**Hand-over after the visit to the cabinet and farm-machine builder**

They need a cage nut: a captive M8 thread that clips into a square hole in sheet metal. Their sheets are painted before assembly, so nothing can be welded or tapped afterwards. Fitters work from the front and nobody can hold a spanner behind. They would take about 2,000,000 a year.

What it must fit:
- Square hole 12.3 mm, corners R1 at most, in steel panels 1.8 to 3.2 mm thick. One type for the whole range.
- M8 x 1.25 class 8.8 bolts, thread class 6H, tightened dry to 25 Nm.
- With the rear cover on, there is a space of 20 x 20 mm round the hole axis, 10 mm deep behind the panel. Bolt ends pass through holes in the cover.

What it must do:
- Go in and come out by hand from the rear, with the cover off, without tools and with no more than 30 N of finger force.
- Stay in the panel when a fitter pushes the bolt against it with 150 N.
- Accept a bolt that is 0.3 mm off centre in any direction.
- Not spin when the bolt is driven.
- Never lose its thread in the bin or in the panel.
- Weigh no more than 10 g. They ship machines with several hundred fitted, and buy by weight.
- Show no red rust after 48 h of neutral salt spray. Use is in cabinets and damp sheds.

Price: they pay little for such parts. We need to make it, packed, for 6 euro cents or less.

The maker is a medium-sized fastener and metal-parts firm. It has turning, wire forming, tapping, presses, thread rolling, cold heading, spot welding, heat treatment and tumbling, with moulders, platers and steel stockists within a day's drive.

The designer's answer:

**What the bolt and the fitter do to it**

Tightening sets the large load: 25 Nm / (0.18 x 0.008 m) = 17,400 N of preload, pulling the thread toward the panel. The fitter sets the small ones: 150 N rearward as the bolt enters, and 30 N of finger force. The part that carries 17,400 N should not be the part that fingers bend.

**1. The nut is wider than the hole and sits behind the panel**

A nut small enough to pass the hole could be fitted from the front, but its cage would then carry the preload in tension. Two legs of 11 x 0.4 mm have 8.8 mm², and 17,400 / 8.8 = 1,980 MPa, more than hardened strip of this kind bears. So the nut overlaps the hole's edges, and the cage strip between nut and panel is only compressed.

The nut is 14.5 mm square, which overlaps the 12.3 mm hole by 1.1 mm on each of two sides. A 17 mm nut would bear better, but the cage grows with it from 17.7 to 20.2 mm, outside the 20 mm space.

**2. Nut 5.5 mm thick, and hardened**

The nut bridges two shoulders. Half the preload acts 4.3 mm from the middle of each bearing strip: 8,700 x 4.3 = 37,000 Nmm. Beside the thread the section is 6.5 mm wide, with a plastic modulus of about 48 mm³, so it sees about 770 MPa. An untreated nut would bend. I take boron steel 23MnB4, tempered to about 34 HRC (about 1,050 MPa tensile), to ISO 898-2 class 05.

A full-height 6.8 mm nut adds 1.7 g and brings the product to 10.2 g, over the limit. It also takes up 1.3 mm more depth. A 4 mm thin nut raises the bending stress to about 1,450 MPa. Between them I take 5.5 mm.

**3. One folded strip is cage, spring and hooks**

Separate springs on a rigid box would add a piece and a joining step, which 6 cents will hardly carry. Instead a single strip forms a back wall and two legs, bending together as a U. Each leg has a side wall, a shoulder, a neck and a lip.

The strip is C45, 0.4 mm thick, formed soft and then hardened to 44 to 51 HRC. I estimate a pinch of 26 N until both lips pass the hole. Stiffness goes with thickness cubed, so 0.5 mm strip would need 26 x 1.25³ = 51 N. The back wall is narrowest beside the bolt hole, 5.8 mm in all. There, 26 N at the front of the side walls gives 26 x 5.9 / 0.155 = 990 MPa, and spreading 12 degrees for the nut about 1,130 MPa. Strip of 44 HRC breaks at about 1,400 MPa; check that it returns. Soft strip would not.

Each leg turns in about 10.5 degrees for its lip to pass. At about 11 degrees the side walls land on the nut, which keeps fingers from crushing the cage.

**4. Hooks that grip 1.8 mm and still take 3.2 mm**

- The channel from shoulder to lip is 3.35 mm, 0.15 mm more than the thickest panel.
- A plain square channel would be loose on thin sheet. The neck is therefore a 1.1 mm radius followed by an 18 degree ramp, so the hole's edges wedge into it. I estimate that each neck is pressed in 0.16 mm on 1.8 mm sheet and 0.8 mm on 3.2 mm.
- The free lips span 16.3 mm, 2 mm beyond the hole on each side.
- The legs stay 11 mm wide to the end of the neck's radius, to pass the bolt's torque to the hole. They then taper to 7 mm at the tips, which find the hole easily.
- The shoulders slope 8 degrees when free. Tightening cams the legs in by about that angle, and the shoulders then lie flat between nut and panel.

**5. A nut that floats but cannot escape**

- The side walls leave the nut about 0.5 mm each way, and four tabs leave 0.55 mm the other way. The tabs stand 2.4 mm high from the rear face.
- Driven by the bolt, the nut turns about 5 degrees before it meets the tabs and walls.
- A loose nut could tip one edge out past a shoulder. The way from one side wall to the opposite neck is about 14.25 mm, less than the nut's 14.5 mm, so it stays in at nominal size.
- The back wall has a 9.6 mm hole. A bolt at the corner of the float needs 8 + 2 x 0.74 = 9.5 mm.
- The nut has the same countersink, 8.8 mm across, at both ends. It leads the bolt in, and the nut can be fed either way up.

**6. Processes chosen for six cents**

A nut turned from square bar takes perhaps 6 s; at 40 euros an hour that is 6.7 cents, more than the whole product may cost. Cold forming makes the block in two blows. Plain carbon strip with zinc also costs less than stainless spring strip.

| Piece | Process | What it asks of the shape |
|---|---|---|
| Cage | Progressive die, harden and temper, tumble, zinc plate, bake | One thickness; 0.6 mm inside radii at the roots of legs and tabs; reliefs beside the tab bends; a carrier, whose cut ends remain as two stubs 17 mm over all |
| Nut | Cold form, pierce, tap, harden and temper, tumble, zinc plate | Rounded corners, no undercut, a through hole, room in the thread for zinc |

The zinc is 6 to 8 micrometres. The cage is baked after plating, because steel this hard can crack from hydrogen. The nut is softer and needs no baking.

**Bought in:** annealed strip in coil, cold-heading wire, plating and packaging. There are no bought components.

**Getting the nut past the tabs**

1. Plate both pieces separately, so that hidden faces are coated.
2. Lay the cage in a nest, back wall down.
3. Spread each leg 12 degrees with a mandrel. Over the tabs the nut's front reaches 2.4 + 5.5 = 7.9 mm, and the closed shoulders lie lower than that.
4. Slide the nut in from an open side and let it drop behind the tabs.
5. Release the legs. Check float and thread, and gauge the way from wall to opposite neck.

**Check against the brief**

| Target | Verdict |
|---|---|
| Hole 12.3 mm, panel 1.8 to 3.2 mm | Not shown on painted sheet: 3.35 - 3.2 = 0.15 mm is left for paint and tolerance. Ask for both; the neck must grow if they take more. Grip on the thinnest sheet is slight: a hole about 0.3 mm oversize loses it |
| M8, 6H | Tap 4 x 0.008 = 0.032 mm over on the pitch diameter, as room for zinc; gauge after plating |
| 25 Nm, class 8.8 bolt | Nut: not shown. 17.4 kN against a class 05 proof load of 18.3 kN, for dry threads only; a friction factor of 0.17 for 0.18 gives 18.4 kN. Proof-load it on two shoulders at the measured preload, and thicken it if it yields. Panel: missed in mild steel, see below |
| Space 20 x 20 mm | Met: 17.7 x 17 mm |
| 10 mm behind the panel | 10.7 - 1.8 = 8.9 mm with the lips pushed back onto the thinnest panel; an estimated 9.6 mm if the legs fold in as it moves. Measure that, and cut the play behind the nut if it is over |
| By hand, 30 N | Estimated 26 N, half a degree before the legs land on the nut; to be tested in a painted hole, with shorter lips if they catch |
| Bolt push 150 N | Estimated 190 N without friction; to be tested |
| Bolt 0.3 mm off centre | About 0.4 mm clipped in, with the nut clear of the back wall. Pressed onto that wall, it meets the root bends after 0.1 mm and must ride up them; to be tested, with rounder nut edges if it sticks |
| No spinning | The nut stops after about 5 degrees in the cage; the torque the cage then holds is to be tested |
| Thread never lost | Not shown: 0.25 mm at nominal size, and legs standing 1 degree open use that up. Hold them closer after hardening, or widen the nut |
| 10 g | Met: about 8.5 g |
| 48 h salt spray | To be tested |
| 6 cents | Not costed; to be priced before release |
| 2,000,000 a year | Processes chosen for it; cycle times to be worked out |

Still open:
- The flat bearing is only 0.85 mm a side: 17,400 / (2 x 11 x 0.85) = 930 MPa. A soft panel beds in at its edges, and float takes up to 0.5 mm from one side. Mild steel bears about 490 MPa, which takes 35.5 mm² instead of 18.7: nut and shoulders must widen, within 20 mm and 10 g. Then test the joint in the customer's own panel.
- The lips lie in the clamped stack. On 1.8 mm sheet the first tightening closes the hooks by up to 1.5 mm for good, so a used cage does not move to a thicker panel. Ask the customer if that will do, and check the lips for cracks.
- With the legs drawn in, the necks stand an estimated 4.6 mm from the axis, against 4.5 mm for a bolt at the end of its float. Work out the bent shape; if they touch, the shoulders must slope less.
- Nothing but preload locks the thread. Ask the customer which joints shake; those need a locking bolt.

design.py (build123d, millimetres) builds the pieces and their assembly, and ends with product, the parts list, where each made piece names the folder of its shop programs. Its other words: bodies: what moves as one, the first standing still; joints: a tree, each at 0 in the pose drawn; after: joints that move first; holds_by: the pair that keeps a setting, or hand, or load; flexible: thin and springy; stops: copies that meet at the end of a range; order: each copy with the way it comes from, and how far; show: about six seconds of the product at work; stands: false if it is held, hung or bolted down; mounted: what a wall, door or bench holds; limbs: a latch, tab or flap that bends as part of its piece; yearly: how many are made in a year; spec: the ratings, loads, sizes and flows of such a product; tools: tool points with their payload.

FILE: design.py
"""M8 cage nut: a square nut that floats in a spring-steel cage."""
from math import hypot, radians, tan

from build123d import *


# Nut: it bridges the two shoulders under the bolt's preload, so it is hardened and tempered (ISO 898-2 class 05)
THREAD, PITCH = 8, 1.25  # ISO 261 M8, class 6H after plating
# Wider than the way from one side wall to the other leg's neck, so that no edge tips out past a shoulder;
NUT_W, NUT_H, NUT_CORNER_R = 14.5, 5.5, 1
NUT_EDGE_R = 0.25
CHAMFER_D, CHAMFER_ANGLE = 18, 30  # cone that takes off the corners
SINK_D = 8.8  # 90 degree countersink

T = 0.4  # on the thin side, so that fingers pinch it with under 30 N and it springs back
BEND_R = 1.5 * T
CORNER_R = 0.5
BACK_H = 14.2  # flat of the back wall between the legs
BOLT_HOLE_D = 9.6  # clears the bolt in every corner of the float
LEG_W, TIP_W = 11, 7
WALL_L, LEAN = 5.3, 8
# The hooks mate with the trade's square hole for M8 cage nuts, corners R1
PANEL_HOLE, PANEL_MIN, PANEL_MAX = 12.3, 1.8, 3.2
# Tightening cams each leg in by this slope: the shoulder then lies flat between nut and panel, and the neck is still clear of the bolt
SHOULDER_L, SHOULDER_SLOPE = 1, 8
NECK_R, NECK_L, RAMP = 1.1, 1, 18
LIP_R, LIP_L = 1.4, 0.4  # the lips lie in the bolted stack, which closes them onto a thin panel
TAB_SPAN, TAB_H = 16.4, 2.4
TAB_W, TAB_GAP = 2.6, 6
STUB_SPAN, STUB_W = 17, 3.2  # ends of the carrier
SQUEEZE = 10.5  # degrees a leg, until both lips pass the hole
SQUEEZE_MAX = 11  # until the side walls lie on the nut
SPREAD = 12  # outward, until the nut passes over the tabs

TAB_ROOT, TAB_TOP = TAB_SPAN / 2 - T - BEND_R, TAB_GAP / 2 + TAB_W
RELIEF_W, RELIEF_Z = (TAB_GAP - STUB_W) / 2, (TAB_GAP + STUB_W) / 4
RELIEF_X = TAB_ROOT  # the relief ends where the tab's bend does, and leaves the spring its width beside the bolt hole
# A leg's bends from root to tip: radius of the outer face, angle, and the flat that follows
LEG = [(BEND_R + T, 90 - LEAN, WALL_L),
       (BEND_R + T, 90 + LEAN - SHOULDER_SLOPE, SHOULDER_L),
       (NECK_R, SHOULDER_SLOPE - 90 - RAMP, NECK_L),
       (LIP_R, RAMP - 90, LIP_L)]
TAPER_L = NECK_L + radians(90 - RAMP) * LIP_R + LIP_L

FLOAT_X, FLOAT_Z = TAB_SPAN / 2 - T - NUT_W / 2, 0.5
END_PLAY = 0.7  # behind the nut


def leg_path():
    """The outer face of a leg, from the middle of the back wall to the tip of the lip."""
    with BuildLine() as path:
        edge = Line((0, 0), (0, BACK_H / 2))
        for radius, angle, flat in LEG:
            arc = JernArc(edge @ 1, edge % 1, radius, angle)
            edge = Line(arc @ 1, arc @ 1 + (arc % 1) * flat)
    return path.wire()


def make_cage():
    """Origin in the middle of the back wall's rear face; the hooks point to -y. One quarter, mirrored twice."""
    path = leg_path()
    leg = Plane.YZ * path
    with BuildPart() as cage:
        # Side wall, shoulder, neck and lip
        with BuildSketch(Plane.YZ):
            with BuildLine():
                add(path)
                offset(amount=T, side=Side.LEFT)
            make_face()
        extrude(amount=LEG_W / 2)
        # The neck keeps its width in the hole, against the bolt's torque, then tapers to the tip; the cut runs out at both ends
        for share in (step / 8 for step in range(-1, 10)):
            past_tip = (share - 1) * TAPER_L
            at = 1 + min(past_tip, 0) / leg.length
            with BuildSketch(Plane(leg @ at + (leg % at) * max(past_tip, 0), x_dir=(1, 0, 0), z_dir=leg % at)):
                with Locations(((LEG_W - (LEG_W - TIP_W) * share) / 2, 0)):
                    Rectangle(LEG_W / 2, 3 * T, align=(Align.MIN, Align.CENTER))
        loft(mode=Mode.SUBTRACT)
        fillet(cage.edges().sort_by_distance(leg @ 1 + (TIP_W / 2, -T / 2, 0))[0], CORNER_R)
        # Back wall and stub
        with BuildSketch(Plane.XZ) as back:
            Rectangle(TAB_ROOT, TAB_TOP, align=Align.MIN)
            Rectangle(LEG_W / 2, BACK_H / 2, align=Align.MIN)
            fillet(back.vertices().sort_by_distance((LEG_W / 2, TAB_TOP))[0], CORNER_R)
            Rectangle(STUB_SPAN / 2, RELIEF_Z, align=Align.MIN)
        extrude(amount=T)
        # Retaining tab
        with BuildSketch(Plane.XY.offset(RELIEF_Z)):
            with BuildLine():
                arc = JernArc((TAB_ROOT, 0), (1, 0), BEND_R + T, -90)
                Line(arc @ 1, (TAB_SPAN / 2, -TAB_H))
                offset(amount=T, side=Side.RIGHT)
            make_face()
        extrude(amount=TAB_TOP - RELIEF_Z)
        # Relief between tab and stub
        with BuildSketch(Plane.XZ):
            with Locations((RELIEF_X, RELIEF_Z)):
                SlotOverall(2 * TAB_W, RELIEF_W, align=(Align.MIN, Align.CENTER))
        extrude(amount=TAB_H, mode=Mode.SUBTRACT)
        mirror(about=Plane.YZ)
        mirror(about=Plane.XY)
        # Way out for the bolt's tip
        with Locations(Plane.XZ):
            Hole(BOLT_HOLE_D / 2)
    return cage.part


def make_nut():
    """Axis along z, standing on its rear face; both faces are alike."""
    drop = NUT_H / 3
    with BuildPart() as nut:
        with BuildSketch():
            RectangleRounded(NUT_W, NUT_W, NUT_CORNER_R)
        extrude(amount=NUT_H)
        fillet(nut.edges().filter_by(Plane.XY), NUT_EDGE_R)
        with BuildSketch(Plane.XZ) as blank:
            Rectangle(CHAMFER_D / 2 + drop / tan(radians(CHAMFER_ANGLE)), NUT_H, align=Align.MIN)
            chamfer(blank.vertices().group_by(Axis.X)[-1], drop, angle=90 - CHAMFER_ANGLE, reference=blank.edges().sort_by(Axis.X)[-1])
        revolve(axis=Axis.Z, mode=Mode.INTERSECT)
        with Locations(Plane.XY.offset(NUT_H), -Plane.XY):
            CounterSinkHole(THREAD / 2, SINK_D / 2, counter_sink_angle=90)
    return nut.part


LEG_BOX = leg_path().bounding_box()
AXIS_Z, DEPTH = LEG_BOX.max.Y, T - LEG_BOX.min.X
NUT_AT = (FLOAT_X, -T - END_PLAY, AXIS_Z - FLOAT_Z)
FLOAT = hypot(FLOAT_X, FLOAT_Z)

if __name__ == "__main__":
    assembly = Compound(children=[
        Location((0, 0, AXIS_Z)) * make_cage(),  # Cage-1
        Location(NUT_AT, (90, 0, 0)) * make_nut(),  # Nut-1
    ])

product = {
    "name": "M8 cage nut",
    "yearly": 2000000,
    "pieces": {
        "Cage": {"folder": "cage", "material": "steel C45", "finish": "zinc steel", "flexible": True},
        "Nut": {"folder": "nut", "material": "bolt steel 23MnB4", "finish": "zinc steel",
                "threads": [{"male": False, "d": THREAD, "pitch": PITCH, "from": [0, 0, 0], "to": [0, 0, NUT_H]}]},
    },
    "bodies": {"cage": ["Cage-1"], "nut": ["Nut-1"]},
    # The bolt pulls the nut about both ways in the panel's plane, and it has end play; one slide from corner to corner
    "joints": [{"name": "float", "type": "slide", "on": "cage", "moves": "nut", "at": NUT_AT,
                "axis": [-FLOAT_X, 0, FLOAT_Z], "range": [0, 2 * FLOAT], "holds_by": "load"}],
    "stops": [{"joint": "float", "at": 0, "between": ["Nut-1", "lower leg"]},
              {"joint": "float", "at": 2 * FLOAT, "between": ["Nut-1", "upper leg"]}],
    # The cage bends all along as one U spring, and its bowed back wall lifts the nut a little;
    "limbs": [{"name": name, "of": "Cage-1",
               "box": [[-TAB_SPAN, -DEPTH - T, low], [TAB_SPAN, T, high]],
               "at": [0, -T / 2, AXIS_Z + side * RELIEF_Z], "axis": [side, 0, 0], "range": [-SPREAD, SQUEEZE_MAX], "after": {"float": FLOAT}}
              for name, side, low, high in (("upper leg", 1, RELIEF_Z, LEG_W), ("lower leg", -1, -LEG_W, -RELIEF_Z))],
    # With the legs spread by a mandrel, the nut slides in over the tabs and drops behind them
    "order": [{"put": ["Cage-1"]}, {"put": ["Nut-1"], "path": [[0, T + END_PLAY - TAB_H, FLOAT_Z], [TAB_SPAN + 2, 0, 0]]}],
    "show": [
        {"move": {"float": FLOAT}, "seconds": 0.8},
        {"move": {"upper leg": SQUEEZE, "lower leg": SQUEEZE}, "seconds": 1.5},
        {"move": {"upper leg": 0, "lower leg": 0}, "seconds": 0.7},
        {"move": {"float": 2 * FLOAT}, "seconds": 1.2},
        {"move": {"float": 0}, "seconds": 1.8},
    ],
    "stands": False,
    "mounted": ["Cage-1"],
    "spec": {
        "size": [17, 11, 17.7], "grams": 8.5,
        "mates": [["Nut-1", "M8"], ["Cage-1", f"square hole {PANEL_HOLE}, panel {PANEL_MIN} to {PANEL_MAX}"]],
        # One pinch closes both legs, and it pulls straight out to the rear
        "swap": {"pull": [0, 1, 0], "grip": "Cage-1", "release": "upper leg", "tools": False},
        "loads": [{"on": "Nut-1", "newtons": 150, "way": [0, 1, 0]},  # a hand pushes the bolt in
                  {"on": "Nut-1", "newtons": 17400, "way": [0, -1, 0]}],
    },
}
